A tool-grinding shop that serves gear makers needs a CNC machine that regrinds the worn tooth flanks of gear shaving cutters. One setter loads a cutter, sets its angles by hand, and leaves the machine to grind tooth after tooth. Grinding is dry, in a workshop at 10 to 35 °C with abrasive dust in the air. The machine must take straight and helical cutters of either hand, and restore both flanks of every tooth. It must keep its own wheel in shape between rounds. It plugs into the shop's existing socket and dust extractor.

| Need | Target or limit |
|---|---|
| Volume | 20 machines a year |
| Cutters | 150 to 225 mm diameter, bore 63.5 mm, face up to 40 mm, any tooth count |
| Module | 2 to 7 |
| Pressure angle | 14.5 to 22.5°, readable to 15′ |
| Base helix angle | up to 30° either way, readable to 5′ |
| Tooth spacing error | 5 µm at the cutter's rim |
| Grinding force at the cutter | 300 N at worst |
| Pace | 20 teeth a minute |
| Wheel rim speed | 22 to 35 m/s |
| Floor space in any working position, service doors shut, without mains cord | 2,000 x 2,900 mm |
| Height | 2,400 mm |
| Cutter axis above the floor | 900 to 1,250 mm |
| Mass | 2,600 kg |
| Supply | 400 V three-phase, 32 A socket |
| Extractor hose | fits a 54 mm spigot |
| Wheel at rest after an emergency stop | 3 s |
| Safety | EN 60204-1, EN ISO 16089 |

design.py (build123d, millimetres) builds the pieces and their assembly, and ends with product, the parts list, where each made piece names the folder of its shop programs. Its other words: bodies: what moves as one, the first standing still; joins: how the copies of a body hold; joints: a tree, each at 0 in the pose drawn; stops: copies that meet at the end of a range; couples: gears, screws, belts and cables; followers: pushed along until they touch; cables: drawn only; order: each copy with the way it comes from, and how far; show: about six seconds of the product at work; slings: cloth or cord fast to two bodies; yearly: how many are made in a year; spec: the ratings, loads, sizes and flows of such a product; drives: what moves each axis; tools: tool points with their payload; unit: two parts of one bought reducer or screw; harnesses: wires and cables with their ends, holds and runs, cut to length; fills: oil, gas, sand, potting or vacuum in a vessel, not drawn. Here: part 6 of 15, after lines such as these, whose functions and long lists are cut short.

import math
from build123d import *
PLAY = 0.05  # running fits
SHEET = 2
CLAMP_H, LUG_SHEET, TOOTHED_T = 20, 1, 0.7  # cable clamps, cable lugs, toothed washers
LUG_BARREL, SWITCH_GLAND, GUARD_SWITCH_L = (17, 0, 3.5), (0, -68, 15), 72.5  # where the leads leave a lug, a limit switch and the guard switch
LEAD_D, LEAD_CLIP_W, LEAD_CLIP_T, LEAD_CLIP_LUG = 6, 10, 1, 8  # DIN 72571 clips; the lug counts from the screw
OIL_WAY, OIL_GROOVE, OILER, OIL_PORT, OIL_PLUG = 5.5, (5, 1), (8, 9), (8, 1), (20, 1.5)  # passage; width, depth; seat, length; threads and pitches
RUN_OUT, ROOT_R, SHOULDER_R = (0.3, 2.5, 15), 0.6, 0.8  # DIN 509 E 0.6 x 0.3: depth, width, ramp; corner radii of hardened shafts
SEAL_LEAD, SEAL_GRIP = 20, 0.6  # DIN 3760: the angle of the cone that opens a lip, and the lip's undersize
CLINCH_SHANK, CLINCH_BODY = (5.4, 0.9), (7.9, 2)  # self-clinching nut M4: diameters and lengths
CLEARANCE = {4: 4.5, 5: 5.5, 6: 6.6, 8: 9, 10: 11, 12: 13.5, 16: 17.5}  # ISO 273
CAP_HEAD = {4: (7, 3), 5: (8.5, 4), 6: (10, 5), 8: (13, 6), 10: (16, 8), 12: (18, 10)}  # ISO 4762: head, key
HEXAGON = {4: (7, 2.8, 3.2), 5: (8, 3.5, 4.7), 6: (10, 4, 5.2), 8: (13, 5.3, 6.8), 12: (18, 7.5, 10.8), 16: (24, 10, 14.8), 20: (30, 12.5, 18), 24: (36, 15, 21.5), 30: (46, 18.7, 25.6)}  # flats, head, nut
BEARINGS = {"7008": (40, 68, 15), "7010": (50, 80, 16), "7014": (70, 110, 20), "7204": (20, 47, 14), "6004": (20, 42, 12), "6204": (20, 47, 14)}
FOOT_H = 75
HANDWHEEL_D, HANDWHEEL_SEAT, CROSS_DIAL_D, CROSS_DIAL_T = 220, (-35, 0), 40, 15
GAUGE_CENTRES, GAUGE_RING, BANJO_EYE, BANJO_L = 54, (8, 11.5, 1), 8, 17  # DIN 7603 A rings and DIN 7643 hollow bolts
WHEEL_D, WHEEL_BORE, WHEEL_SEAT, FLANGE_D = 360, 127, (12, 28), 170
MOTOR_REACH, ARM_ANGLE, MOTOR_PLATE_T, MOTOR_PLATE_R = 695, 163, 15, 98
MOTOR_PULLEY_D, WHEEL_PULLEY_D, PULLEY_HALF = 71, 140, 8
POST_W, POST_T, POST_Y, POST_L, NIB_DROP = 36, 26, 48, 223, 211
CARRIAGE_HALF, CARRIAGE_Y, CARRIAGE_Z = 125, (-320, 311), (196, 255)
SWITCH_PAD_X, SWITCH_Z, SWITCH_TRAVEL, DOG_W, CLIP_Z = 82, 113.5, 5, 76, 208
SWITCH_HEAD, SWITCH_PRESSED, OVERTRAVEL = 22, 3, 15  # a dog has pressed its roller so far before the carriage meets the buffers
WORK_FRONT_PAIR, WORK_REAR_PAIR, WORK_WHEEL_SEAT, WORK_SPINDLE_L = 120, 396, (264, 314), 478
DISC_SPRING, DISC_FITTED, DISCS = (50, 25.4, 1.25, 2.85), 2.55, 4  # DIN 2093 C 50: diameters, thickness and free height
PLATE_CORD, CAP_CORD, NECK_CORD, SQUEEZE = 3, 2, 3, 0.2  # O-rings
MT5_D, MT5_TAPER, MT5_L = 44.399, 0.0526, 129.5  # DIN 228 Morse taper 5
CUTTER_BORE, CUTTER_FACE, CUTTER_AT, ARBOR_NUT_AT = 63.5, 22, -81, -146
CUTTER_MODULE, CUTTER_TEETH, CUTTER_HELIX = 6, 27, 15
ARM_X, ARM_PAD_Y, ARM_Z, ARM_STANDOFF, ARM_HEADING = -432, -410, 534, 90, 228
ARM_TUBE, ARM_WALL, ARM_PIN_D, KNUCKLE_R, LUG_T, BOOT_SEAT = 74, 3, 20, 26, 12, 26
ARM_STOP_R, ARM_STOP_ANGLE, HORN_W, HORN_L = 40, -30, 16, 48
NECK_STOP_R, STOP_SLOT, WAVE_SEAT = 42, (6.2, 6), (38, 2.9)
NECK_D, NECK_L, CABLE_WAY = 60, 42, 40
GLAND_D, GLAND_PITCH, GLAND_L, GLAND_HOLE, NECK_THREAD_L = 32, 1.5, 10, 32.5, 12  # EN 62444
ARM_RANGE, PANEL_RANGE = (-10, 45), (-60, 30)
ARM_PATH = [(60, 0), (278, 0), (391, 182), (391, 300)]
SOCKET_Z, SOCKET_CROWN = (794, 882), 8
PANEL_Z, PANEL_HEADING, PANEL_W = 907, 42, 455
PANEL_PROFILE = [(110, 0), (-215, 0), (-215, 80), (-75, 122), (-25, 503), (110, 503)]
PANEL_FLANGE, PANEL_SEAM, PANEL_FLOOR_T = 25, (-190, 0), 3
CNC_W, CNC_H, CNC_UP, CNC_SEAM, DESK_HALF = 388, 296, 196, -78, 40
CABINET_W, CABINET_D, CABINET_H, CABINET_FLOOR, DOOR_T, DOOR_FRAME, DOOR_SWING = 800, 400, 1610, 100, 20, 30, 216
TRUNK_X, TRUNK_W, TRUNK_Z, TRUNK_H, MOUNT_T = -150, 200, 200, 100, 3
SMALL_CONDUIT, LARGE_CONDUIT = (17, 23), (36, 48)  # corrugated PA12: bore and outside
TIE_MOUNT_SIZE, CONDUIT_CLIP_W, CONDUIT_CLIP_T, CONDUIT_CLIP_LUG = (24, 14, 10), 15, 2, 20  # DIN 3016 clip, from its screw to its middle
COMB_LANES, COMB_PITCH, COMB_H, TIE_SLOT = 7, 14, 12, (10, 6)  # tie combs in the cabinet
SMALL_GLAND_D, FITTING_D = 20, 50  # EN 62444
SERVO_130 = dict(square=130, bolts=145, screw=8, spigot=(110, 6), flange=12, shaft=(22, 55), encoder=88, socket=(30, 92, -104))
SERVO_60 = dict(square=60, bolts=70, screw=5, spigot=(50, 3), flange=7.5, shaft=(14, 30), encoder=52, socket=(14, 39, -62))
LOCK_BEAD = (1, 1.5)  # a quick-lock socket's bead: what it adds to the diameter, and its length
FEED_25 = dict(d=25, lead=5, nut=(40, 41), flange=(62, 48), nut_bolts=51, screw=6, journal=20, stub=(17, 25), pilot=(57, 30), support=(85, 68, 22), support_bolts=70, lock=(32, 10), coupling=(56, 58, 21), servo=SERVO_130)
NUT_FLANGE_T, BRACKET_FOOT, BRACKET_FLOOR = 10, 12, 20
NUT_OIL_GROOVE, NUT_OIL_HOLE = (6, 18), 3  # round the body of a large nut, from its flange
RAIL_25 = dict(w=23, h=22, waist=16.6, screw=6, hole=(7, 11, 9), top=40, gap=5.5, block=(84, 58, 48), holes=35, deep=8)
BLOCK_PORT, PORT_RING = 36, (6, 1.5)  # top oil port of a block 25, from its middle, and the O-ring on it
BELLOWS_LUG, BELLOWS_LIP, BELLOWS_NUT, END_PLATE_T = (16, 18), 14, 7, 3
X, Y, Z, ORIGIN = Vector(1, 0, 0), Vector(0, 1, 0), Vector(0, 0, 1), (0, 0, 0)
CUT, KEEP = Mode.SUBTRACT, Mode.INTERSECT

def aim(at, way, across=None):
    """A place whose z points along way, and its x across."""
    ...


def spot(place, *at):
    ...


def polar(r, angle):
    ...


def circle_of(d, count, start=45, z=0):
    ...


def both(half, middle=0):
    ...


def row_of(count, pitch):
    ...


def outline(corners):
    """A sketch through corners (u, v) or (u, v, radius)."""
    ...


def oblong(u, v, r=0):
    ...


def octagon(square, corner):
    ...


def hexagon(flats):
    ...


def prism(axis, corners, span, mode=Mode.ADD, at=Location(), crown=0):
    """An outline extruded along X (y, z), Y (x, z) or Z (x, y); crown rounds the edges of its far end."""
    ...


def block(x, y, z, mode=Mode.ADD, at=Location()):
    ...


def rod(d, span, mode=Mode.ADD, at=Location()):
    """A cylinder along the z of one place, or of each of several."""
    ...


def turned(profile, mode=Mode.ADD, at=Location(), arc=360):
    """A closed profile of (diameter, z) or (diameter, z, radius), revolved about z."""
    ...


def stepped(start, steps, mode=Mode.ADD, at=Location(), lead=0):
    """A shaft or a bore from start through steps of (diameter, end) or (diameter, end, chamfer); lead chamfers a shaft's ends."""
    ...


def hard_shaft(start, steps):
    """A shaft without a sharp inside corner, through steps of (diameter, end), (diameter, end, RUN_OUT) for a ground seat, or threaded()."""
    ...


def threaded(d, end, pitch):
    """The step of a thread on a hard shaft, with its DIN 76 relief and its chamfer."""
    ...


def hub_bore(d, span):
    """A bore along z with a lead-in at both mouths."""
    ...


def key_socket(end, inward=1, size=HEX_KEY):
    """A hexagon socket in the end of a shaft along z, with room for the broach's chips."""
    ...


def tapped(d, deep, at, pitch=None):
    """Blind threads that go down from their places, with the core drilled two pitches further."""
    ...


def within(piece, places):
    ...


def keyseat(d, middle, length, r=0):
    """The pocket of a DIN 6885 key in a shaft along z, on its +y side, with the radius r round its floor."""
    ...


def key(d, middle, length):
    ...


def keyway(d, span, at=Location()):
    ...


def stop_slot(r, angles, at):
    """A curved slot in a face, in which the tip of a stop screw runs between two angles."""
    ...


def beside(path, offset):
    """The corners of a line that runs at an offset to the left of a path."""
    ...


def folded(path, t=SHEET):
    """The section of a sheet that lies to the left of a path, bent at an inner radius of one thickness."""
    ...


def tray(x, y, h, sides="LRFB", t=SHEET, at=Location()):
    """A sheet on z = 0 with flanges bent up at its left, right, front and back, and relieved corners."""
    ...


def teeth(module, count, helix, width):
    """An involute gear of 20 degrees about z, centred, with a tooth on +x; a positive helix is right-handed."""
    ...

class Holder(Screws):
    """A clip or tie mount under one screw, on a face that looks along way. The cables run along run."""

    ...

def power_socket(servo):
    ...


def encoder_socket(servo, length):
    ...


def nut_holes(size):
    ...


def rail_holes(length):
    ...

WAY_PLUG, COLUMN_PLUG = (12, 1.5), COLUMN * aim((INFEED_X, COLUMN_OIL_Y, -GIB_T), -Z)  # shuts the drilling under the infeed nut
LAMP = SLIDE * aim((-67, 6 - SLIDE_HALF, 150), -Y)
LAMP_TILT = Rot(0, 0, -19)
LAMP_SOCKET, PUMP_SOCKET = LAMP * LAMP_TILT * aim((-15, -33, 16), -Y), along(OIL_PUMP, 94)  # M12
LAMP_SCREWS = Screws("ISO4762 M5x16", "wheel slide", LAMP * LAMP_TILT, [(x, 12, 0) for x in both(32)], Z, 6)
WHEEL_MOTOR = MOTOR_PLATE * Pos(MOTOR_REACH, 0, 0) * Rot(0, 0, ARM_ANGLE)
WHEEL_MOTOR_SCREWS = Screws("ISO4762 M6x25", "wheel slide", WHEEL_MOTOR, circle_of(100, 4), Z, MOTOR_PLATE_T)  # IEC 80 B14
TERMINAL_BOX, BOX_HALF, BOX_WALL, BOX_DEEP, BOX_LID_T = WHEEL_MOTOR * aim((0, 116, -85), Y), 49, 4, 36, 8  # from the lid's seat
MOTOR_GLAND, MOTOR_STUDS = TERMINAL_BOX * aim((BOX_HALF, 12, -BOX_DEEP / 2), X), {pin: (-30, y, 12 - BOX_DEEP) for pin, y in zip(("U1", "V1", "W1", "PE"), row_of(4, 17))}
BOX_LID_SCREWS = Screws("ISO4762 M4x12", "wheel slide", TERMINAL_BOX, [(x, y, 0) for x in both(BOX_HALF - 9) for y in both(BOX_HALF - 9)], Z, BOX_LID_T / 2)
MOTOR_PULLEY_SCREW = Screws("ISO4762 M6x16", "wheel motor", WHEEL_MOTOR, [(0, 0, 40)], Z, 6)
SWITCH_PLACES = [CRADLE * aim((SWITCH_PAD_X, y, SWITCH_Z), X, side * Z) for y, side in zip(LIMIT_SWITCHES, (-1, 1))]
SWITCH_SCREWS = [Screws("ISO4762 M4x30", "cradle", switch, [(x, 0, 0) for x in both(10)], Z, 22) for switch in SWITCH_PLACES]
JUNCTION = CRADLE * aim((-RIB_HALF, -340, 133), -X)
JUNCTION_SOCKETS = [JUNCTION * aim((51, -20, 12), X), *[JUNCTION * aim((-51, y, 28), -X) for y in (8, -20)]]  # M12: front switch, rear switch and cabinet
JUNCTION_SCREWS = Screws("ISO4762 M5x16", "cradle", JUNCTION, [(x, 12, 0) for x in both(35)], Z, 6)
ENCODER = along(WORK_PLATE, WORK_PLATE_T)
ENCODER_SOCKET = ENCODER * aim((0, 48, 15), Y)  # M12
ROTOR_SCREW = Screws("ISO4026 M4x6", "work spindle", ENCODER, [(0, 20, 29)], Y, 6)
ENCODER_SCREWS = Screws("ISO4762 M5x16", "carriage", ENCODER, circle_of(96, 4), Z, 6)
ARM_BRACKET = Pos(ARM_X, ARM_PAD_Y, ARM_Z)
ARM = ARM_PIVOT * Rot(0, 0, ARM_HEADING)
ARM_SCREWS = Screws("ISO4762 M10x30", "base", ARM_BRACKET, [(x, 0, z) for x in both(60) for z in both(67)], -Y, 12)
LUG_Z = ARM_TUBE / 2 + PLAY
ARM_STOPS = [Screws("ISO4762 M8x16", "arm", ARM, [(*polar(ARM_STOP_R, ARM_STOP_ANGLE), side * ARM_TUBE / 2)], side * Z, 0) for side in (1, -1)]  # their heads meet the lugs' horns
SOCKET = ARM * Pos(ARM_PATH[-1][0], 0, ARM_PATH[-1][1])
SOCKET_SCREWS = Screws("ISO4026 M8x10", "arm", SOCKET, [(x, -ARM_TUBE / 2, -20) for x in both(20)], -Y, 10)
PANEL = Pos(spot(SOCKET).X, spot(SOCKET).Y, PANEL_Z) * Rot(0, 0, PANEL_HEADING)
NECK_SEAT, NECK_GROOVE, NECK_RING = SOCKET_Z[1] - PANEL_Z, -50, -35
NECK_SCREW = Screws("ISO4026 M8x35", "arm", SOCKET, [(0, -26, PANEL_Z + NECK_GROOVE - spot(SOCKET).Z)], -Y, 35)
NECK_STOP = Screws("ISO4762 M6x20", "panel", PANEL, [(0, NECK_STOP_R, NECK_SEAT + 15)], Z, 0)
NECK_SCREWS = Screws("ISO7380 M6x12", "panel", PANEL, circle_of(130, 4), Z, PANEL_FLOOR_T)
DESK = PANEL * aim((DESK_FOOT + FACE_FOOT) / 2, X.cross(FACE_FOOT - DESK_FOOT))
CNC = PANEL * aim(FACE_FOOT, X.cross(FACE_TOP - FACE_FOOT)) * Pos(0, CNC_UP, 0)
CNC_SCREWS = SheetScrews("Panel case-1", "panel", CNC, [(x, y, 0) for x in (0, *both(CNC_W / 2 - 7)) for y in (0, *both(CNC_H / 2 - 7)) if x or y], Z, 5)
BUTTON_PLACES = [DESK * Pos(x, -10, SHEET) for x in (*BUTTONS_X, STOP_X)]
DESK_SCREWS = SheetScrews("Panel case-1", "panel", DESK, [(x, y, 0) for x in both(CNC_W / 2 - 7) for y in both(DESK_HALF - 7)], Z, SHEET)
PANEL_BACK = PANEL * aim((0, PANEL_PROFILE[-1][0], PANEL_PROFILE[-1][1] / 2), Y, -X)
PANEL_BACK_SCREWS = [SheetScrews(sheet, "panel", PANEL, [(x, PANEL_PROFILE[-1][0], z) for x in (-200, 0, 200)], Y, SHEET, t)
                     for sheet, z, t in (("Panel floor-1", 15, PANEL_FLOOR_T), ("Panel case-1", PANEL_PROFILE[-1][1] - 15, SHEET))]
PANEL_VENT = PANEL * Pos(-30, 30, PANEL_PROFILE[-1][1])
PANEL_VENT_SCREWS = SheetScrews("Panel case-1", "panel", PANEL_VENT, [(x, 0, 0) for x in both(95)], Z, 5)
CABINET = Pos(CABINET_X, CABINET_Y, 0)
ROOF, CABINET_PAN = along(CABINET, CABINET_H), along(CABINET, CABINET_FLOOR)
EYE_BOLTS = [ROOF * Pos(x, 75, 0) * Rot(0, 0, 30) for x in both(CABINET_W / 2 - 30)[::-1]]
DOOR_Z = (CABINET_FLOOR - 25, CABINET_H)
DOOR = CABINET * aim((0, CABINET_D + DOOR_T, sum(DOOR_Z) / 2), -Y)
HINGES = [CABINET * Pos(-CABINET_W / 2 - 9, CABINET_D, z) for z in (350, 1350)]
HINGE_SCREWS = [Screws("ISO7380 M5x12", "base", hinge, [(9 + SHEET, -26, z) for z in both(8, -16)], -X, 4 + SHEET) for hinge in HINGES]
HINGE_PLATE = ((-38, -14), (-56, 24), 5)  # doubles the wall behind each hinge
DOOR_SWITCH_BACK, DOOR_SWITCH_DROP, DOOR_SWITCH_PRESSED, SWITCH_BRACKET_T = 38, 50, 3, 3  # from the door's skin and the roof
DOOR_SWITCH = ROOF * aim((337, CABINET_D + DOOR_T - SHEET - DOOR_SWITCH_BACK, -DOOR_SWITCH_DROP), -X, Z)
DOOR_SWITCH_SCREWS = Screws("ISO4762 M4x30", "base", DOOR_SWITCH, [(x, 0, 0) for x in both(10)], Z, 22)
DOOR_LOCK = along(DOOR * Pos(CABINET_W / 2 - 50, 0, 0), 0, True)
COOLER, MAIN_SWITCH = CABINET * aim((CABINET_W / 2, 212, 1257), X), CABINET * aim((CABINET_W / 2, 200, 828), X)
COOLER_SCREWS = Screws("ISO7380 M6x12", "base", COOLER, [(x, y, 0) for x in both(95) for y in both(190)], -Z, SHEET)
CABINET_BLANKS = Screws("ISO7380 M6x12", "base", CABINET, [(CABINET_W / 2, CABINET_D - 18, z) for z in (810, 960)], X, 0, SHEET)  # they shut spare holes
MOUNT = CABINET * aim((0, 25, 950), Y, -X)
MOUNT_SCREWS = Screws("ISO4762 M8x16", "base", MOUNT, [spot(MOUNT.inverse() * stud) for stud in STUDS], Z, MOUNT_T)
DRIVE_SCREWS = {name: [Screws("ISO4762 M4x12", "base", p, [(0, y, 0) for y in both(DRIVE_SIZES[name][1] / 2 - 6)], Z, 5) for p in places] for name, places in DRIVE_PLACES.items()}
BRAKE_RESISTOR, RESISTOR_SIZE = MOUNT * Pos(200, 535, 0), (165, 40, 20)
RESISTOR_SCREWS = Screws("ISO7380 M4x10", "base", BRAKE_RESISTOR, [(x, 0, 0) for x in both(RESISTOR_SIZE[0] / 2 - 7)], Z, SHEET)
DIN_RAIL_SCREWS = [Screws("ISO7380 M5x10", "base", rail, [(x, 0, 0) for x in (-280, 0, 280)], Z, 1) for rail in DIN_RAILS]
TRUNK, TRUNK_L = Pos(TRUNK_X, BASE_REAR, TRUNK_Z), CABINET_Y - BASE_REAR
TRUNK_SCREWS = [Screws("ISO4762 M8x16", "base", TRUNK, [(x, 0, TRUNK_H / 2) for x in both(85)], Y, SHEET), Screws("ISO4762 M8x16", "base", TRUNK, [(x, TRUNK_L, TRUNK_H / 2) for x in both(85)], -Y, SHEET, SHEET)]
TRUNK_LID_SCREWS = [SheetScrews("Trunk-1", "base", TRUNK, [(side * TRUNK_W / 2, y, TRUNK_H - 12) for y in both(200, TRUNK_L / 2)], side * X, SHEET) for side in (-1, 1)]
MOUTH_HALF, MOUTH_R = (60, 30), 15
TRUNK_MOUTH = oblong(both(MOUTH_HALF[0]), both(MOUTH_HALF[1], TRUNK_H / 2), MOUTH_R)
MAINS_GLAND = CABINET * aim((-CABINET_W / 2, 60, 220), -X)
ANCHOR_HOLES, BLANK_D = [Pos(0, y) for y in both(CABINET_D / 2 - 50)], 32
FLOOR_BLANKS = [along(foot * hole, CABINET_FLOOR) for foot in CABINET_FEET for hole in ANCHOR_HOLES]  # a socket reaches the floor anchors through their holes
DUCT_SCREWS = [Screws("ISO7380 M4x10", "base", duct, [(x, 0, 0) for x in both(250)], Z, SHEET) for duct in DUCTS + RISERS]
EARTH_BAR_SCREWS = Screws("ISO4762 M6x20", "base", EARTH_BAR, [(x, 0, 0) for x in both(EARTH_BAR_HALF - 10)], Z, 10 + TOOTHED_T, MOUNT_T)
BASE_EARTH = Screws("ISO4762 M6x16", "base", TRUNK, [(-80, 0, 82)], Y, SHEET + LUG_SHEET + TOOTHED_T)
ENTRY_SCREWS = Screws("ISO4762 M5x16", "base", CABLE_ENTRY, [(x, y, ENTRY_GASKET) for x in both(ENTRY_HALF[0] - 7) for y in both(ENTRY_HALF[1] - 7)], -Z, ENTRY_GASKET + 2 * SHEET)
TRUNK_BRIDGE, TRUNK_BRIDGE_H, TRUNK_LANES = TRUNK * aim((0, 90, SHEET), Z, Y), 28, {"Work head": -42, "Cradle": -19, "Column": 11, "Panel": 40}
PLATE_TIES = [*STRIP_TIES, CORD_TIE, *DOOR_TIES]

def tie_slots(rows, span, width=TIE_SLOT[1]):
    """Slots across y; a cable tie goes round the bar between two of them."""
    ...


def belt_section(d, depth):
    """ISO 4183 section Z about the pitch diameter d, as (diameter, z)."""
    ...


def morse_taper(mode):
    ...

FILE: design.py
ARBOR_END = ARBOR_NUT_AT - 47  # behind a 40 mm cutter the nut still has its full thread
ARBOR_THREAD, ARBOR_TAPPING, ARBOR_FLANGE = (ARBOR_END, ARBOR_NUT_AT + 8), 40, (116, CUTTER_AT + 15)
DRAWBAR_THREADS, DRAWBAR_KEY = [(MT5_L - 35, MT5_L + 5), (WORK_SPINDLE_L - 15, WORK_SPINDLE_L + 20)], (10, 8)
FORCING_THREAD = (50, (-18, -4), 1.5)  # its nut, run against the spindle's nose, presses the arbor out of the taper


def make_arbor():
    d, span, pitch = FORCING_THREAD
    with BuildPart() as arbor:
        hard_shaft(ARBOR_END, [(30, CUTTER_AT - 2 * CUTTER_FACE), (CUTTER_BORE - 0.01, CUTTER_AT, RUN_OUT, 1), ARBOR_FLANGE, (d + 8, span[0]), threaded(d, span[1], pitch), (MT5_D, 0, RUN_OUT), (40, 3)])  # cutter bore 2 1/2 inch
        morse_taper(Mode.ADD)
        keyseat(CUTTER_BORE, CUTTER_AT - CUTTER_FACE / 2, 18, ROOT_R)
        tapped(20, ARBOR_TAPPING, Pos(0, 0, MT5_L))
    return arbor.part


def make_arbor_washer():
    face = CUTTER_AT - CUTTER_FACE
    with BuildPart() as washer:
        turned([(31, ARBOR_NUT_AT), (70, ARBOR_NUT_AT), (116, face - 15), (116, face), (CUTTER_BORE + PLAY, face), (CUTTER_BORE + PLAY, face - CUTTER_FACE - 4), (31, face - CUTTER_FACE - 4)])
    return washer.part


def make_drawbar():
    with BuildPart() as bar:
        stepped(DRAWBAR_THREADS[0][0], [(20, DRAWBAR_THREADS[1][1])], lead=1.5)
        key_socket(DRAWBAR_THREADS[1][1], -1, DRAWBAR_KEY)
    return bar.part


# ---------------------------------------------------------------- Arm and panel

def make_arm_bracket():
    with BuildPart() as bracket:
        prism("Y", oblong(both(77.5), both(82), 8), (-ARM_SCREWS.grip, 0))
        prism("Y", oblong(both(45), both(66), 18), (-BOOT_SEAT, 0))
        rod(CABLE_WAY + 4, (-BOOT_SEAT, 0), CUT, aim(ORIGIN, Y))
        ARM_SCREWS.clear(ARM_BRACKET)
    return bracket.part


def make_arm_lug():
    root, head = ARM_STANDOFF - BOOT_SEAT, CAP_HEAD[ARM_STOPS[0].d][0]
    with BuildPart() as lug:
        prism("Z", [(-KNUCKLE_R, root), (-KNUCKLE_R, -KNUCKLE_R, KNUCKLE_R), (KNUCKLE_R, -KNUCKLE_R, KNUCKLE_R), (KNUCKLE_R, root)], (0, LUG_T))
        for end, side in zip(ARM_RANGE, (-1, 1)):
            prism("Z", oblong((0, HORN_L), both(HORN_W / 2, side * (head + HORN_W) / 2), 5), (0, LUG_T), at=Rot(0, 0, ARM_HEADING + ARM_STOP_ANGLE + end))
        rod(ARM_PIN_D, (0, LUG_T), CUT)
    return lug.part


def make_arm_pin():
    with BuildPart() as pin:
        stepped(-LUG_Z - LUG_T, [(ARM_PIN_D - PLAY, LUG_Z), (ARM_PIN_D + 0.04, LUG_Z + LUG_T), (ARM_PIN_D + 4, LUG_Z + LUG_T + 4)], lead=1)
    return pin.part


KNUCKLE_GAP = oblong((-40, ARM_PATH[0][0] - 12), both(ARM_TUBE / 2 - 16), 12)


def make_knuckle():
    half, end = ARM_TUBE / 2, ARM_PATH[0][0]
    with BuildPart() as knuckle:
        prism("Z", [(-KNUCKLE_R, -KNUCKLE_R, KNUCKLE_R), (20, -KNUCKLE_R, 20), (end - 12, -half), (end, -half), (end, half), (end - 12, half), (20, KNUCKLE_R, 20), (-KNUCKLE_R, KNUCKLE_R, KNUCKLE_R)], both(half))
        prism("Y", KNUCKLE_GAP, both(half), CUT)
        rod(CABLE_WAY, (0, end), CUT, aim(ORIGIN, X))
        stepped(-half, [(WAVE_SEAT[0], WAVE_SEAT[1] - half), (ARM_PIN_D, half)], CUT)
        for screws in ARM_STOPS:
            screws.tap_through(ARM)
    return knuckle.part


def arm_tube(k):
    """One length of square tube, mitred to its neighbours."""
    start, end = (Vector(s, 0, z) for s, z in ARM_PATH[k:k + 2])
    run, half = aim(start, end - start, Y), ARM_TUBE / 2
    upper, lower = (beside(ARM_PATH, side * (half + 1))[k:k + 2] for side in (1, -1))
    with BuildPart() as tube:
        for wall, mode in ((0, Mode.ADD), (ARM_WALL, CUT)):
            prism("Z", oblong(both(half - wall), both(half - wall), 2 * ARM_WALL - wall), (-half, (end - start).length + half), mode, run)
        prism("Y", lower + upper[::-1], both(ARM_TUBE), KEEP)
    return tube.part


def make_arm_reach():
    return arm_tube(0)


def make_arm_slope():
    return arm_tube(1)


def make_arm_riser():
    return arm_tube(2)


def make_socket():
    low, high = (z - spot(SOCKET).Z for z in SOCKET_Z)
    with BuildPart() as socket:
        prism("Z", oblong(both(52), both(52), 12), (high, low), crown=SOCKET_CROWN)
        prism("Z", oblong(both(ARM_TUBE / 2), both(ARM_TUBE / 2), 2 * ARM_WALL), (low, 0), CUT)
        rod(NECK_D, (0, high), CUT)
        stop_slot(NECK_STOP_R, [90 + PANEL_HEADING - ARM_HEADING + a for a in PANEL_RANGE], Pos(0, 0, high))
        for screws in (SOCKET_SCREWS, NECK_SCREW):
            screws.tap_through(SOCKET, 30)
    return socket.part


NECK_RING_D = round(NECK_D - 2 * (1 - SQUEEZE) * NECK_CORD)


def make_neck():
    with BuildPart() as neck:
        prism("Z", oblong(both(62.5), both(62.5), 10), (NECK_SEAT, 0))
        stepped(NECK_SEAT - NECK_L, [(NECK_D - PLAY, NECK_SEAT + 2)], lead=1)
        stepped(NECK_SEAT - NECK_L, [(GLAND_D - GLAND_PITCH, -NECK_THREAD_L), (GLAND_D, 0)], CUT)
        for floor, span in ((NECK_D - 8.4, both(4.1, NECK_GROOVE)), (NECK_RING_D, both(2, NECK_RING))):  # for the keeper screw and the friction ring
            turned(oblong((floor, NECK_D), span), CUT)
        NECK_STOP.tap_through(PANEL)
        rod(11, (0, -NECK_SEAT), CUT, NECK_STOP.on(PANEL))
        NECK_SCREWS.tap(PANEL)
    return neck.part


def make_panel_case():
    rear, top = PANEL_PROFILE[-1]
    with BuildPart() as case:
        prism("X", folded([(rear, top - PANEL_FLANGE), *PANEL_PROFILE[:0:-1], PANEL_SEAM]), both(PANEL_W / 2 - SHEET))
        prism("Z", oblong(both(CNC_W / 2 - 15), both(CNC_H / 2 - 15), 3), both(5), CUT, PANEL.inverse() * CNC)
        rod(22.3, (-6, 0), CUT, [PANEL.inverse() * button for button in BUTTON_PLACES])  # IEC 60947-5-1, 22 mm
        prism("Z", oblong(both(80), both(30), 5), both(5), CUT, PANEL.inverse() * PANEL_VENT)
        for screws in (CNC_SCREWS, DESK_SCREWS, PANEL_BACK_SCREWS[1], PANEL_VENT_SCREWS):
            screws.pierce(PANEL)
    return case.part


def make_panel_floor():
    rear = PANEL_PROFILE[0][0]
    with BuildPart() as floor:
        prism("X", folded([PANEL_SEAM, (rear, 0), (rear, PANEL_FLANGE)], PANEL_FLOOR_T), both(PANEL_W / 2 - SHEET))
        rod(GLAND_HOLE, (0, PANEL_FLOOR_T), CUT)
        NECK_SCREWS.clear(PANEL)
        PANEL_BACK_SCREWS[0].pierce(PANEL)
    return floor.part


def make_panel_side():
    radii = {PANEL_PROFILE[0]: 2 * PANEL_FLOOR_T, PANEL_PROFILE[3]: SHEET}
    with BuildPart() as side:
        prism("X", [(*p, radii.get(p, 2 * SHEET)) for p in PANEL_PROFILE], both(SHEET / 2))
    return side.part


def make_panel_back():
    with BuildPart() as back:
        prism("Z", oblong(both(PANEL_W / 2), both(PANEL_PROFILE[-1][1] / 2 - 3), 4), (0, SHEET))
        for screws in PANEL_BACK_SCREWS:
            screws.clear(PANEL_BACK)
    return back.part


def make_desk_plate():
    with BuildPart() as plate:
        prism("Z", oblong(both(CNC_W / 2), both(DESK_HALF), 3), (0, SHEET))
        rod(22.3, (-SHEET, 0), CUT, [DESK.inverse() * button for button in BUTTON_PLACES])
        DESK_SCREWS.clear(DESK)
    return plate.part


# ---------------------------------------------------------------- Cabinet

def make_cabinet_shell():
    half = CABINET_W / 2
    with BuildPart() as shell:
        prism("Z", folded([(DOOR_FRAME - half, CABINET_D), (-half, CABINET_D), (-half, 0), (half, 0), (half, CABINET_D), (half - DOOR_FRAME, CABINET_D)]), (0, CABINET_H))
        for y in both(105):  # air to and from the cooler
            prism("Z", oblong(both(75), both(60, y), 8), both(5), CUT, CABINET.inverse() * COOLER)
        rod(22.3, both(5), CUT, CABINET.inverse() * MAIN_SWITCH)
        rod(GLAND_HOLE, both(5), CUT, CABINET.inverse() * MAINS_GLAND)
        prism("Y", TRUNK_MOUTH, both(5, TRUNK_L), CUT, CABINET.inverse() * TRUNK)
        for screws in (COOLER_SCREWS, TRUNK_SCREWS[1], ENTRY_SCREWS, CABINET_BLANKS, *HINGE_SCREWS):
            screws.clear(CABINET)
    return shell.part


def cabinet_tray():
    tray(both(CABINET_W / 2 - SHEET), (SHEET - CABINET_D, -SHEET), 25, at=Rot(180, 0, 0))


def make_cabinet_roof():
    with BuildPart() as roof:
        cabinet_tray()
        rod(CLEARANCE[12], (-SHEET, 0), CUT, [ROOF.inverse() * eye for eye in EYE_BOLTS])
    return roof.part


def make_cabinet_floor():
    with BuildPart() as floor:
        cabinet_tray()
        rod(BLANK_D, (-SHEET, 0), CUT, within(CABINET_PAN, FLOOR_BLANKS))
    return floor.part


def make_cabinet_foot():  # with holes for floor anchors
    with BuildPart() as foot:
        prism("Z", oblong(both(30), both(CABINET_D / 2 - SHEET), 3), (0, 5))
        rod(CLEARANCE[12], (0, 5), CUT, ANCHOR_HOLES)
    return foot.part


def make_cabinet_door():
    with BuildPart() as door:
        tray(both(CABINET_W / 2), both((DOOR_Z[1] - DOOR_Z[0]) / 2), DOOR_T)
        rod(19.2, both(5), CUT, DOOR.inverse() * DOOR_LOCK)
    return door.part


def make_hinge_plate():
    y, z, t = HINGE_PLATE
    wall = spot(HINGE_SCREWS[0].on(HINGES[0])[0]).X
    with BuildPart() as plate:
        prism("X", oblong(y, z, 3), (wall, wall + t))
        HINGE_SCREWS[0].tap_through(HINGES[0])
    return plate.part


def make_switch_bracket():
    top = DOOR_SWITCH_DROP - SHEET
    with BuildPart() as bracket:
        prism("Y", folded([(top, -40), (top, 0), (-18, 0)], SWITCH_BRACKET_T), (-40, 10))
        DOOR_SWITCH_SCREWS.tap_through(DOOR_SWITCH)
    return bracket.part


def make_mounting_plate():
    with BuildPart() as plate:
        prism("Z", oblong(both(350), both(590), 5), (-MOUNT_T, 0))
        for screws in (MOUNT_SCREWS, EARTH_BAR_SCREWS):
            screws.clear(MOUNT)
        for screws in (*DUCT_SCREWS, *DIN_RAIL_SCREWS, RESISTOR_SCREWS, *PLATE_TIES, *sum(DRIVE_SCREWS.values(), [])):
            screws.tap_through(MOUNT)
    return plate.part


def tie_step(high, half):
    """A sheet with a foot to be welded down, and a raised flange for the cables."""
    prism("Y", folded([(-40, 0), (-20, 0), (-20, high), (12, high)]), both(half))


def make_tie_comb():
    with BuildPart() as comb:
        tie_step(COMB_H, (COMB_LANES + 1) * COMB_PITCH / 2)
        tie_slots(row_of(COMB_LANES + 1, COMB_PITCH), (COMB_H, COMB_H + SHEET))
    return comb.part


def make_trunk_bridge():
    with BuildPart() as bridge:
        tie_step(TRUNK_BRIDGE_H, MOUTH_HALF[0])
        tie_slots([y for lane in TRUNK_LANES.values() for y in both(7, lane)], (TRUNK_BRIDGE_H, TRUNK_BRIDGE_H + SHEET), 4)
    return bridge.part


def make_trunk():
    with BuildPart() as trunk:
        tray(both(TRUNK_W / 2), (0, TRUNK_L), TRUNK_H - SHEET)
        prism("Y", TRUNK_MOUTH, (0, TRUNK_L), CUT)
        for screws in (*TRUNK_SCREWS, ENTRY_SCREWS, BASE_EARTH):
            screws.clear(TRUNK)
        for screws in TRUNK_LID_SCREWS:
            screws.pierce(TRUNK)
    return trunk.part


def make_trunk_lid():
    half, top = TRUNK_W / 2 + SHEET, TRUNK_H + SHEET
    with BuildPart() as lid:
        prism("Y", folded([(half, top - 24), (half, top), (-half, top), (-half, top - 24)]), (1, TRUNK_L - 1))
        for screws in TRUNK_LID_SCREWS:
            screws.clear(TRUNK)
    return lid.part


# ---------------------------------------------------------------- Bought drive parts

def lock_socket(d, length, mode=Mode.ADD, at=Location()):
    """A round socket under its mouth, with the bead behind which the plug's quick lock catches."""
    stepped(-length, [(d, -LOCK_BEAD[1]), (d + LOCK_BEAD[0], 0)], mode, at)


def servo_case(size, length):
    square, flange, cap = size["square"], size["flange"], round(0.26 * size["square"])
    with BuildPart() as case:
        prism("Z", octagon(square, 0.08 * square), (-flange, 0))
        for span, inset in (((-flange, -2 * flange), 0), ((-2 * flange, 2 * cap - length), 2), ((2 * cap - length, cap - length), 0)):
            prism("Z", octagon(square - 2 * inset, 0.3 * square - inset), span)
        for turn in range(0, 360, 90):  # cooling grooves, and the pockets of the rear shield's screws
            for x in (-0.12, -0.04, 0.04, 0.12):
                block(both(0.016 * square, x * square), (square / 2 - 4, square / 2), (-2 * flange, 2 * cap - length), CUT, Rot(0, 0, turn))
            rod(0.11 * square, (1.6 * cap - length, cap - length), CUT, Pos(*polar(0.47 * square, turn + 45)))
        turned([(0, -length), (size["encoder"], -length, 5), (size["encoder"], 0.7 * cap - length), (size["encoder"] + 6, 0.7 * cap - length), (size["encoder"] + 6, cap - length), (0, cap - length)])
        rod(size["spigot"][0], (0, size["spigot"][1]))
        lock_socket(*size["socket"][:2], at=power_socket(size))
        lock_socket(0.16 * square, square / 2, at=encoder_socket(size, length))
        rod(size["shaft"][0] + 0.2, (2 * cap - length, 10), CUT)
        rod(CLEARANCE[size["screw"]], (-flange, 0), CUT, [Pos(*p) for p in circle_of(size["bolts"], 4)])
    return case.part


def servo_shaft(size):
    d, length = size["shaft"]
    with BuildPart() as shaft:
        stepped(-length, [(d, length)], lead=0.5)
        key(d, 0.6 * length, 0.6 * length)
    return shaft.part


def ball_screw(feed):
    stub, length = feed.size["stub"]
    with BuildPart() as screw:
        stepped(feed.stub_at - length, [(stub, feed.stub_at), (feed.size["journal"], 0), (feed.size["d"], feed.length)], lead=0.5)
    return screw.part

def ball_nut(size):
    d, flats = size["flange"]
    with BuildPart() as nut:
        stepped(-NUT_FLANGE_T, [(d, 0), size["nut"]], lead=0.5)
        block(both(d), both(flats / 2), both(100), KEEP)
        rod(size["d"] + 0.1, both(100), CUT)
        if size is FEED_25:
            turned(oblong(both(2, size["nut"][0]), NUT_OIL_GROOVE), CUT)
            rod(NUT_OIL_HOLE, (0, d), CUT, aim((0, 0, sum(NUT_OIL_GROOVE) / 2), Y))
        rod(CLEARANCE[size["screw"]], (-NUT_FLANGE_T, 0), CUT, [Pos(*p) for p in nut_holes(size)])
    return nut.part


def support_housing(feed):
    d, square, t = feed.size["support"]
    with BuildPart() as housing:
        stepped(feed.seat_at - t, [(d, feed.seat_at), (feed.size["pilot"][0], -2)], lead=0.5)
        block(both(square / 2), both(square / 2), both(100), KEEP)
        rod(1.4 * feed.size["journal"] + 3.1, both(100), CUT)
        feed.support_screws.clear(feed.place)
    return housing.part


def support_sleeve(feed):
    with BuildPart() as sleeve:
        turned(oblong((feed.size["journal"], 1.4 * feed.size["journal"] + 3), (feed.lock_at, 0)))
    return sleeve.part


def coupling(feed):
    size = feed.size
    d, length, hub = size["coupling"]
    shaft, fold = size["servo"]["shaft"][0], (length - 2 * hub) / 5
    with BuildPart() as bellows:
        stepped(-length, [(d, hub - length), *[(d - (3 if k % 2 else 9), hub - length + (k + 1) * fold) for k in range(5)], (d, 0)], lead=0.5)
        stepped(-length, [(shaft, hub - length), (d - 14, -hub), (size["stub"][0], 0)], CUT)
        keyway(shaft, (-length, hub - length))
        for span in ((-hub, 0), (-length, hub - length)):
            block(both(0.5), (-d, 0), span, CUT)
        feed.hub_screws.clear(feed.coupling, d / 2)
        feed.hub_screws.tap_through(feed.coupling)
    return bellows.part


def lock_nut(d, outside, width):
    with BuildPart() as nut:
        stepped(0, [(outside, width)], lead=0.5)
        rod(d, (0, width), CUT)
        for a in range(0, 360, 90):
            block((outside / 2 - 2, outside), both(0.06 * outside), (0.3 * width, width), CUT, Rot(0, 0, a))
    return nut.part


def rail_section(size, play=0):
    w, n, h = size["w"] / 2 + play, size["waist"] / 2 + play, size["h"]
    half = [(w, 0), (w, 0.45 * h), (n, 0.58 * h), (n, 0.68 * h), (w, 0.8 * h), (w, 0.95 * h + play), (w - 0.05 * h, h + play)]
    return half + [(-y, z) for y, z in half[::-1]]


def guide_rail(size, length):
    d, head, deep = size["hole"]
    with BuildPart() as rail:
        prism("X", rail_section(size), both(length / 2))
        for bore, start in ((d, 0), (head, size["h"] - deep)):
            rod(bore, (start, size["h"]), CUT, [Pos(x, 0, 0) for x in rail_holes(length)])
    return rail.part


def block_holes(size):
    return [Pos(x, y, size["top"]) for x in both(size["holes"] / 2) for y in both(size["holes"] / 2)]


def guide_block(size):
    length, steel, width = size["block"]
    with BuildPart() as runner:
        block(both(steel / 2), both(width / 2), (size["gap"], size["top"]))
        prism("X", oblong(both(width / 2 - 0.5), (size["gap"], size["top"] - 1), 2), both(length / 2))
        prism("X", rail_section(size, 0.15), both(length), CUT)
        rod(size["screw"], (-size["deep"], 0), CUT, block_holes(size))
        for x in both(BLOCK_PORT) if size is RAIL_25 else ():
            stepped(size["h"], [(2, size["top"] - (1 - SQUEEZE) * PORT_RING[1]), (PORT_RING[0] + 2.6 * PORT_RING[1], size["top"])], CUT, Pos(x, 0, 0))
    return runner.part


def bearing_ring(name, outer):
    """Angular contact rings have their balls at mid-width and their back at z = 0; deep groove rings are plain."""
    bore, outside, width = BEARINGS[name]
    mean, ball, split = (bore + outside) / 2, 0.29 * (outside - bore), round(bore + 0.32 * (outside - bore), 1)
    with BuildPart() as ring:
        if name[0] == "6":
            turned(oblong((split + 0.1, outside), (0, width)) if outer else [(bore, 0, 1), (split, 0), (split, width), (bore, width, 1)])
        elif outer:
            turned([(mean + 0.4 * ball, 0), (outside, 0, 1), (outside, width, 1), (mean + 0.94 * ball, width), (mean + 0.94 * ball, width / 2), (mean + 0.4 * ball, width / 2)])
            with Locations((0, 0, width / 2)):
                Torus(mean / 2, ball / 2 + PLAY, mode=CUT)
        else:
            turned([(bore, 0, 1), (mean - 0.6 * ball, 0), (mean - 0.6 * ball, width), (bore, width, 1)])
            with Locations(*circle_of(mean, int(2.55 * mean / ball), 0, width / 2)):
                Sphere(ball / 2)
    return ring.part


def parallel_key(d, length):
    with BuildPart() as feather:
        key(d, 0, length)
    return feather.part


def make_disc_spring():
    outside, bore, t, _ = DISC_SPRING
    with BuildPart() as spring:
        turned([(bore, DISC_FITTED - t), (bore, DISC_FITTED), (bore + 1, DISC_FITTED), (outside, t), (outside, 0), (outside - 1, 0)])
    return spring.part


def terminal_stud(at):
    """An M4 stud with its nut, over the thickness of a ring lug."""
    rod(4, (0, 9), at=at)
    prism("Z", hexagon(HEXAGON[4][0]), (LUG_SHEET, LUG_SHEET + HEXAGON[4][2]), at=at)


def m12_sockets(at):  # IEC 61076-2-101, A-coded
    rod(12, (-8, 0), at=at)
    rod(9, (-5, 0), CUT, at)


def socket_recess(plug, at):
    """The mouth of a socket for a pluggable terminal, an RJ45 or a D-sub plug."""
    kind, *sizes = plug.split()
    w, h, deep = (float(sizes[0]) * int(sizes[1]) + 1, 7, 8) if kind == "pluggable" else {"RJ45": (11.9, 6.9, 14), "D-sub": (26, 9, 6)}[kind]
    block(both(w / 2), both(h / 2), (-deep, 0), CUT, at)


def make_terminal_lid():
    with BuildPart() as lid:
        prism("Z", oblong(both(BOX_HALF), both(BOX_HALF), 8), (0, BOX_LID_T), crown=5)
        BOX_LID_SCREWS.clear(TERMINAL_BOX, BOX_LID_T)
    return lid.part


def make_wheel_motor():  # IEC 80 B14
    box = WHEEL_MOTOR.inverse() * TERMINAL_BOX
    with BuildPart() as motor:
        turned([(0, -237), (156, -237, 18), (156, -165), (136, -165), (136, -28), (150, -28), (150, -14, 6), (120, -12), (120, 0), (80, 0), (80, 3), (0, 3)])
        with Locations(*[Rot(0, 0, a) * Pos(70, 0, -96) for a in range(0, 360, 15)]):
            Box(16, 3, 136)
        prism("Z", oblong(both(BOX_HALF), both(BOX_HALF), 8), (-61, 0), at=box)
        prism("Z", octagon(2 * (BOX_HALF - BOX_WALL), 16), (-BOX_DEEP, 0), CUT, box)
        for stud in MOTOR_STUDS.values():  # the winding is joined in star under the board
            rod(14, (-BOX_DEEP - stud[2], 0), at=box * Pos(*stud))
            terminal_stud(box * Pos(*stud))
        rod(SMALL_GLAND_D, (-BOX_WALL, 0), CUT, WHEEL_MOTOR.inverse() * MOTOR_GLAND)
        rod(BOX_LID_SCREWS.d, (-10, 0), CUT, BOX_LID_SCREWS.on(WHEEL_MOTOR))
        for d in range(36, 120, 16):  # fan grille
            for a in range(4, 360, 60):
                turned(oblong((d, d + 9), (-237, -231)), CUT, Rot(0, 0, a), 52)
        stepped(-80.1, [(25.2, -1), (50, 3)], CUT)
        rod(6, (-12, 0), CUT, WHEEL_MOTOR_SCREWS.on(WHEEL_MOTOR))
    return motor.part


def make_wheel_motor_shaft():
    with BuildPart() as shaft:
        stepped(-80, [(25, 0), (19, 40)], lead=0.5)
        key(19, 21, 30)
        rod(6, (24, 40), CUT)
    return shaft.part


def make_pulley_washer():
    with BuildPart() as washer:
        stepped(0, [(28, MOTOR_PULLEY_SCREW.grip)], lead=0.5)
        rod(CLEARANCE[6], (0, MOTOR_PULLEY_SCREW.grip), CUT)
    return washer.part


def make_belt():
    a = 90 - math.degrees(math.asin((WHEEL_PULLEY_D - MOTOR_PULLEY_D) / 2 / MOTOR_REACH))
    run = MOTOR_REACH * math.sin(math.radians(a))
    with BuildPart() as belt:
        turned(belt_section(WHEEL_PULLEY_D, 6), at=Rot(0, 0, a), arc=360 - 2 * a)
        for side in (-1, 1):
            prism("Y", [(d / 2, z) for d, z in belt_section(WHEEL_PULLEY_D, 6)], (0, -side * run), at=Rot(0, 0, side * a))
        turned(belt_section(MOTOR_PULLEY_D, 6), at=Pos(MOTOR_REACH, 0, 0) * Rot(0, 0, -a), arc=2 * a)
    return belt.part


def make_handwheel():  # DIN 950
    low, high = HANDWHEEL_SEAT
    r = HANDWHEEL_D / 2 - 11
    with BuildPart() as wheel:
        rod(34, HANDWHEEL_SEAT)
        turned(oblong(both(22, 2 * r), both(11, low), 9))
        for a in (30, 150, 270):
            prism("X", oblong(both(9), (low + 0.5, low + 8.5), 3.5), (12, r), at=Rot(0, 0, a))
        turned([(0, 0), (12, 0), (12, -22), (23, -55, 30), (18, -78, 6), (0, -78)], at=Pos(*polar(r, 30), low))
        rod(14, HANDWHEEL_SEAT, CUT)
        keyway(14, HANDWHEEL_SEAT)
    return wheel.part


def make_encoder():
    with BuildPart() as housing:
        stepped(0, [(110, 6), (84, 24)], lead=1)
        rod(52.1, (0, 30), CUT)
        m12_sockets(ENCODER.inverse() * ENCODER_SOCKET)
        ENCODER_SCREWS.clear(ENCODER)
    return housing.part


def make_encoder_rotor():
    with BuildPart() as rotor:
        turned(oblong((40, 52), (0, 33)))
        ROTOR_SCREW.tap_through(ENCODER, 7)
    return rotor.part


# ---------------------------------------------------------------- Bought tools and fittings

def make_grinding_wheel():  # ISO 603 dish, type 12
    low, high = WHEEL_SEAT
    with BuildPart() as wheel:
        turned([(WHEEL_BORE, low), (FLANGE_D + 20, low), (WHEEL_D - 40, 0), (WHEEL_D, 0), (WHEEL_D, 4), (FLANGE_D + 20, high), (WHEEL_BORE, high)])
    return wheel.part


def make_diamond():
    with BuildPart() as nib:
        turned([(0, -POST_T / 2), (10, -POST_T / 2), (10, 20), (1, 26), (0, 26)])
    return nib.part


CUTTER_R = CUTTER_MODULE * CUTTER_TEETH / 2 / math.cos(math.radians(CUTTER_HELIX))


def make_shaving_cutter():
    with BuildPart() as cutter:
        teeth(CUTTER_MODULE, CUTTER_TEETH, CUTTER_HELIX, CUTTER_FACE)
        hub_bore(CUTTER_BORE, both(CUTTER_FACE / 2))
        keyway(CUTTER_BORE, both(CUTTER_FACE))
        rod(7, both(CUTTER_FACE), CUT, [Rot(0, 0, (k + 0.5) * 360 / CUTTER_TEETH) * Pos(CUTTER_R - 1.5 * CUTTER_MODULE, 0, 0) * Rot(-CUTTER_HELIX, 0, 0) for k in range(CUTTER_TEETH)])
    return cutter.part


def make_levelling_wedge():
    with BuildPart() as wedge:
        prism("Z", oblong((-85, 100), both(52), 8), (0, 16), crown=3)
        prism("Y", [(-75, 16), (72, 16), (72, 56), (-75, 42)], both(44))
        prism("Y", [(-65, 42), (55, 53), (55, FOOT_H, 4), (-65, FOOT_H, 4)], both(36))
        prism("X", [(-48, 14), (48, 14), (48, 34, 4), (24, 62, 10), (10, 62, 3), (6, 40), (-6, 40), (-10, 62, 3), (-24, 62, 10), (-48, 34, 4)], (80, 95))  # fork
        rod(16, (70, 118), at=aim((0, 0, 44), X))
        prism("Z", hexagon(24), (95, 108), at=aim((0, 0, 44), X))
    return wedge.part


def way_cover(bellows):
    """A U-shaped concertina along z, open toward -y, between two steel frames."""
    (half, height, depth), length, folds = bellows.section, bellows.length, bellows.folds
    legs = lambda inset: [(half - inset, 2), (half - inset, height - inset), (inset - half, height - inset), (inset - half, 2)]
    with BuildPart() as cover:
        loft([Pos(0, 0, SHEET + (length / 2 - SHEET) * k / folds) * outline(legs(depth * (k % 2)) + legs(depth * (k % 2) + 1.5)[::-1]) for k in range(2 * folds + 1)], ruled=True)
        for z in (0, length - SHEET):
            prism("Z", legs(0) + [(x - math.copysign(9, x), y) for x, y in legs(depth + 4)[::-1]], (z, z + SHEET))
        for x in bellows.lugs:
            prism("X", [(height, SHEET), (height + SHEET, SHEET, 1.5), (height + SHEET, -BELLOWS_LUG[1]), (height, -BELLOWS_LUG[1])], both(BELLOWS_LUG[0] / 2, x))
        bellows.lug_screws.clear(bellows.place)
        if bellows.plate:
            for d, mode in ((CLINCH_BODY[0], Mode.ADD), (bellows.end_screws.d, CUT)):
                rod(d, (-BELLOWS_NUT, 0), mode, bellows.end_screws.on(bellows.place))
        else:
            block(both(half - SHEET), (height, height + BELLOWS_LIP), (length - SHEET, length))
            bellows.end_screws.clear(bellows.place)
    return cover.part


def make_arm_boot():
    start, end = Vector(0, ARM_STANDOFF - BOOT_SEAT), Vector(*polar(125, ARM_HEADING))
    spine, folds = Edge.make_bezier(start, ORIGIN, end), 5
    rings = [(aim(start + Y * 14, -Y), 45, 66, 18), (aim(start, -Y), 45, 66, 18)]
    rings += [(aim(spine @ (k / 2 / folds), spine % (k / 2 / folds)), *((57, 84, 26) if k % 2 else (45, 66, 18))) for k in range(1, 2 * folds + 1)]
    rings += [(aim(end + end.normalized() * s, end), ARM_TUBE / 2, ARM_TUBE / 2, 2 * ARM_WALL) for s in (10, 25)]
    with BuildPart() as boot:
        for wall, mode in ((SHEET, Mode.ADD), (0, CUT)):
            loft([at * outline(oblong(both(w + wall), both(h + wall), r + wall)) for at, w, h, r in rings], ruled=True, mode=mode)
    return boot.part


LAMP_NECK = Edge.make_spline([Vector(p) for p in ((-30, -14, 24), (-63, -13, 28), (-167, -1, 66), (-238, -15, 96), (-253, -55, 116), (-209, -108, 133), (-138, -155, 120))])
LAMP_HEAD = aim(LAMP_NECK @ 1, LAMP_NECK % 1)


def make_lamp():
    with BuildPart() as lamp:
        prism("Z", oblong(both(47.5), both(27.5), 5), (0, 45), at=LAMP_TILT, crown=3)
        sweep(aim(LAMP_NECK @ 0, LAMP_NECK % 0) * Face(Wire.make_circle(8)), LAMP_NECK)
        turned([(0, -6), (26, -6), (30, 8), (60, 10, 5), (60, 66), (0, 66)], at=LAMP_HEAD)
        m12_sockets(LAMP.inverse() * LAMP_SOCKET)
        LAMP_SCREWS.clear(LAMP, 40)
    return lamp.part


def make_lamp_lens():
    with BuildPart() as lens:
        turned([(0, 66), (60, 66), (60, 62), (64, 62), (64, 75, 2), (54, 75), (54, 71), (20, 75, 30), (0, 75)])
    return lens.part


ANCHOR_PIN_Z = 18


def make_chain_anchor():
    with BuildPart() as anchor:
        stepped(-20, [(12, ANCHOR_PIN_Z - 5)], lead=1)
        prism("Y", [(-6, ANCHOR_PIN_Z - 6), (6, ANCHOR_PIN_Z - 6), (6, ANCHOR_PIN_Z + 6, 5), (-6, ANCHOR_PIN_Z + 6, 5)], both(4))
        rod(4.5, both(7), at=aim((0, 0, ANCHOR_PIN_Z), Y))
    return anchor.part


def lead_clip(leads):  # DIN 72571
    near, far = LEAD_CLIP_LUG, LEAD_CLIP_LUG + leads * LEAD_D
    with BuildPart() as clip:
        prism("X", folded([(-LEAD_CLIP_W / 2, 0), (near, 0), (near, LEAD_D), (far, LEAD_D), (far, 1)], LEAD_CLIP_T), both(LEAD_CLIP_W / 2))
        rod(CLEARANCE[4], (0, LEAD_CLIP_T), CUT)
    return clip.part


def make_conduit_clip():  # DIN 3016
    loop = aim((0, *Holder.KINDS_HELD["Conduit clip"][1:]), X)
    with BuildPart() as clip:
        prism("Z", oblong(both(CONDUIT_CLIP_W / 2), (-6.5, CONDUIT_CLIP_LUG), 3), (0, CONDUIT_CLIP_T))
        for d, mode in ((SMALL_CONDUIT[1] + 2 * CONDUIT_CLIP_T, Mode.ADD), (SMALL_CONDUIT[1], CUT)):
            rod(d, both(CONDUIT_CLIP_W / 2), mode, loop)
        rod(CLEARANCE[5], (0, CONDUIT_CLIP_T), CUT)
    return clip.part


def make_tie_mount():
    length, width, high = TIE_MOUNT_SIZE
    with BuildPart() as mount:
        prism("Y", [(-length / 2, 0), (length / 2, 0), (length / 2 - 4, high, 2), (4 - length / 2, high, 2)], both(width / 2))
        block(both(4), both(width / 2), (high - 5, high - 2.5), CUT)
        stepped(0, [(CLEARANCE[4], SHEET), (8.5, high)], CUT)
    return mount.part


def make_limit_switch():  # EN 50047, with a side plunger
    with BuildPart() as switch:
        prism("Z", oblong(both(15.5), (-55, 12), 3), (0, 30), crown=2)
        prism("Z", oblong(both(11), (8, SWITCH_HEAD + 10), 3), (3, 28))
        rod(20, (0, 18), at=aim(SWITCH_GLAND, Y))
        rod(10.1, (15 - SWITCH_TRAVEL, 30), CUT, Pos(0, SWITCH_HEAD, 0))
        SWITCH_SCREWS[0].clear(SWITCH_PLACES[0], 8)
    return switch.part


def make_switch_plunger():
    roller = CARRIAGE_HALF + SWITCH_PRESSED - 6 - SWITCH_PAD_X
    with BuildPart() as plunger:
        rod(10, (15, roller - 1), at=Pos(0, SWITCH_HEAD, 0))
        rod(12, both(2.5), at=aim((0, SWITCH_HEAD, roller), X))
    return plunger.part


def make_door_switch():  # EN 50047
    with BuildPart() as switch:
        prism("Z", oblong(both(15.5), (-55, 12), 3), (0, 30), crown=2)
        rod(20, (0, 18), at=aim(SWITCH_GLAND, Y))
        rod(10.1, (-SWITCH_TRAVEL, 12), CUT, aim((0, 0, 15), Y))
        SWITCH_SCREWS[0].clear(SWITCH_PLACES[0], 8)
    return switch.part


def make_door_plunger():
    with BuildPart() as plunger:
        turned([(0, -DOOR_SWITCH_PRESSED), (10, -DOOR_SWITCH_PRESSED), (10, DOOR_SWITCH_BACK, 0.5), (0, DOOR_SWITCH_BACK)], at=aim((0, 0, 15), Y))
    return plunger.part


def shaft_seal(bore, outside, width):  # DIN 3760 A, with its lip toward +z
    with BuildPart() as seal:
        turned([(bore + 2, 0), (outside, 0), (outside, width), (outside - 4, width), (outside - 4, 2), (bore + 6, 2), (bore + 6, width - 1), (bore + 2, width - 1), (bore - SEAL_GRIP, width - 2.5), (bore - SEAL_GRIP, width - 3)])
    return seal.part


def o_ring(bore, cord):
    with BuildPart() as ring:
        Torus((bore + cord) / 2, cord / 2)
    return ring.part


def washer(bore, outside, t):
    with BuildPart() as ring:
        turned(oblong((bore, outside), (0, t)))
    return ring.part


def make_sight_glass():
    with BuildPart() as glass:
        prism("Z", hexagon(24), (0, 8))
        rod(OIL_PLUG[0], (-9, 0))
        for span in ((-9, 4), (7, 8)):
            rod(14, span, CUT)
    return glass.part


def make_breather():
    with BuildPart() as plug:
        prism("Z", hexagon(24), (0, 6))
        stepped(-10, [(OIL_PLUG[0], 10)], lead=1)
        rod(4, (-10, 9), CUT)
        rod(2, both(OIL_PLUG[0]), CUT, aim((0, 0, 7.5), X))
    return plug.part


def make_way_plug():
    with BuildPart() as plug:
        stepped(-10, [(WAY_PLUG[0], 0)], lead=0.5)
        prism("Z", hexagon(6), (-5, 0), CUT)
    return plug.part


def make_floor_blank():
    with BuildPart() as blank:
        stepped(-SHEET - 3, [(BLANK_D + 1.5, -SHEET), (BLANK_D, 0), (BLANK_D + 6, 2)], lead=1)
    return blank.part


def make_brake_resistor():
    length, width, height = RESISTOR_SIZE
    with BuildPart() as resistor:
        prism("Z", oblong(both(length / 2), both(width / 2), 3), (0, SHEET))
        prism("X", oblong(both(width / 2), (0, height), 2), both(length / 2 - 15))
        RESISTOR_SCREWS.clear(BRAKE_RESISTOR)
    return resistor.part


def make_junction_box():
    with BuildPart() as box:
        prism("Z", oblong(both(45), (-45, 24), 5), (0, 38))
        prism("Z", oblong(both(46), (-46, 25), 6), (38, 50), crown=3)
        m12_sockets(within(JUNCTION, JUNCTION_SOCKETS))
        JUNCTION_SCREWS.clear(JUNCTION, 50)
    return box.part


def make_power_plug():
    with BuildPart() as plug:
        stepped(-10, [(38, 14), (32, 24), (36, 32), (28, 59)], lead=2)
        stepped(0, [(24, 26), (18, -POWER_PLUG_OUTLET[1])], at=aim((0, 0, POWER_PLUG_OUTLET[2]), -Y), lead=1)
        lock_socket(SERVO_130["socket"][0], 10, CUT)
    return plug.part


PLUG_OUTLET, POWER_PLUG_OUTLET = (0, -30, 19), (0, -42, 45)
LOW_PLUGS = {  # socket, cap and its span, outlet and its end
    "Encoder plug": (0.16 * SERVO_130["square"], 26, (-16, 4), 13, (0, -24, -5)),
    "Small power plug": (SERVO_60["socket"][0], 18, (-6, 13), 10, (0, -12, 7)), "Small encoder plug": (0.16 * SERVO_60["square"], 13, (-4, 6), 7, (0, -8, 2))}


def low_plug(name):
    socket, cap, span, neck, outlet = LOW_PLUGS[name]
    with BuildPart() as plug:
        stepped(span[0], [(cap, span[1])], lead=1)
        stepped(0, [(neck, -outlet[1])], at=aim((0, 0, outlet[2]), -Y), lead=0.5)
        lock_socket(socket, -span[0], CUT)
    return plug.part


def make_angle_plug():
    with BuildPart() as plug:
        stepped(-10, [(38, 6), (30, 31)], lead=2)
        stepped(0, [(22, 21), (17, -PLUG_OUTLET[1])], at=aim((0, 0, PLUG_OUTLET[2]), -Y), lead=1)
        lock_socket(SERVO_130["socket"][0], 10, CUT)
    return plug.part


GAUGE_AXIS, GAUGE_TUBE = aim((0, 0, GAUGE_RING[2] + BANJO_EYE / 2), Y), (4, 6, both(GAUGE_CENTRES / 2 - 8))  # bore, outside and span
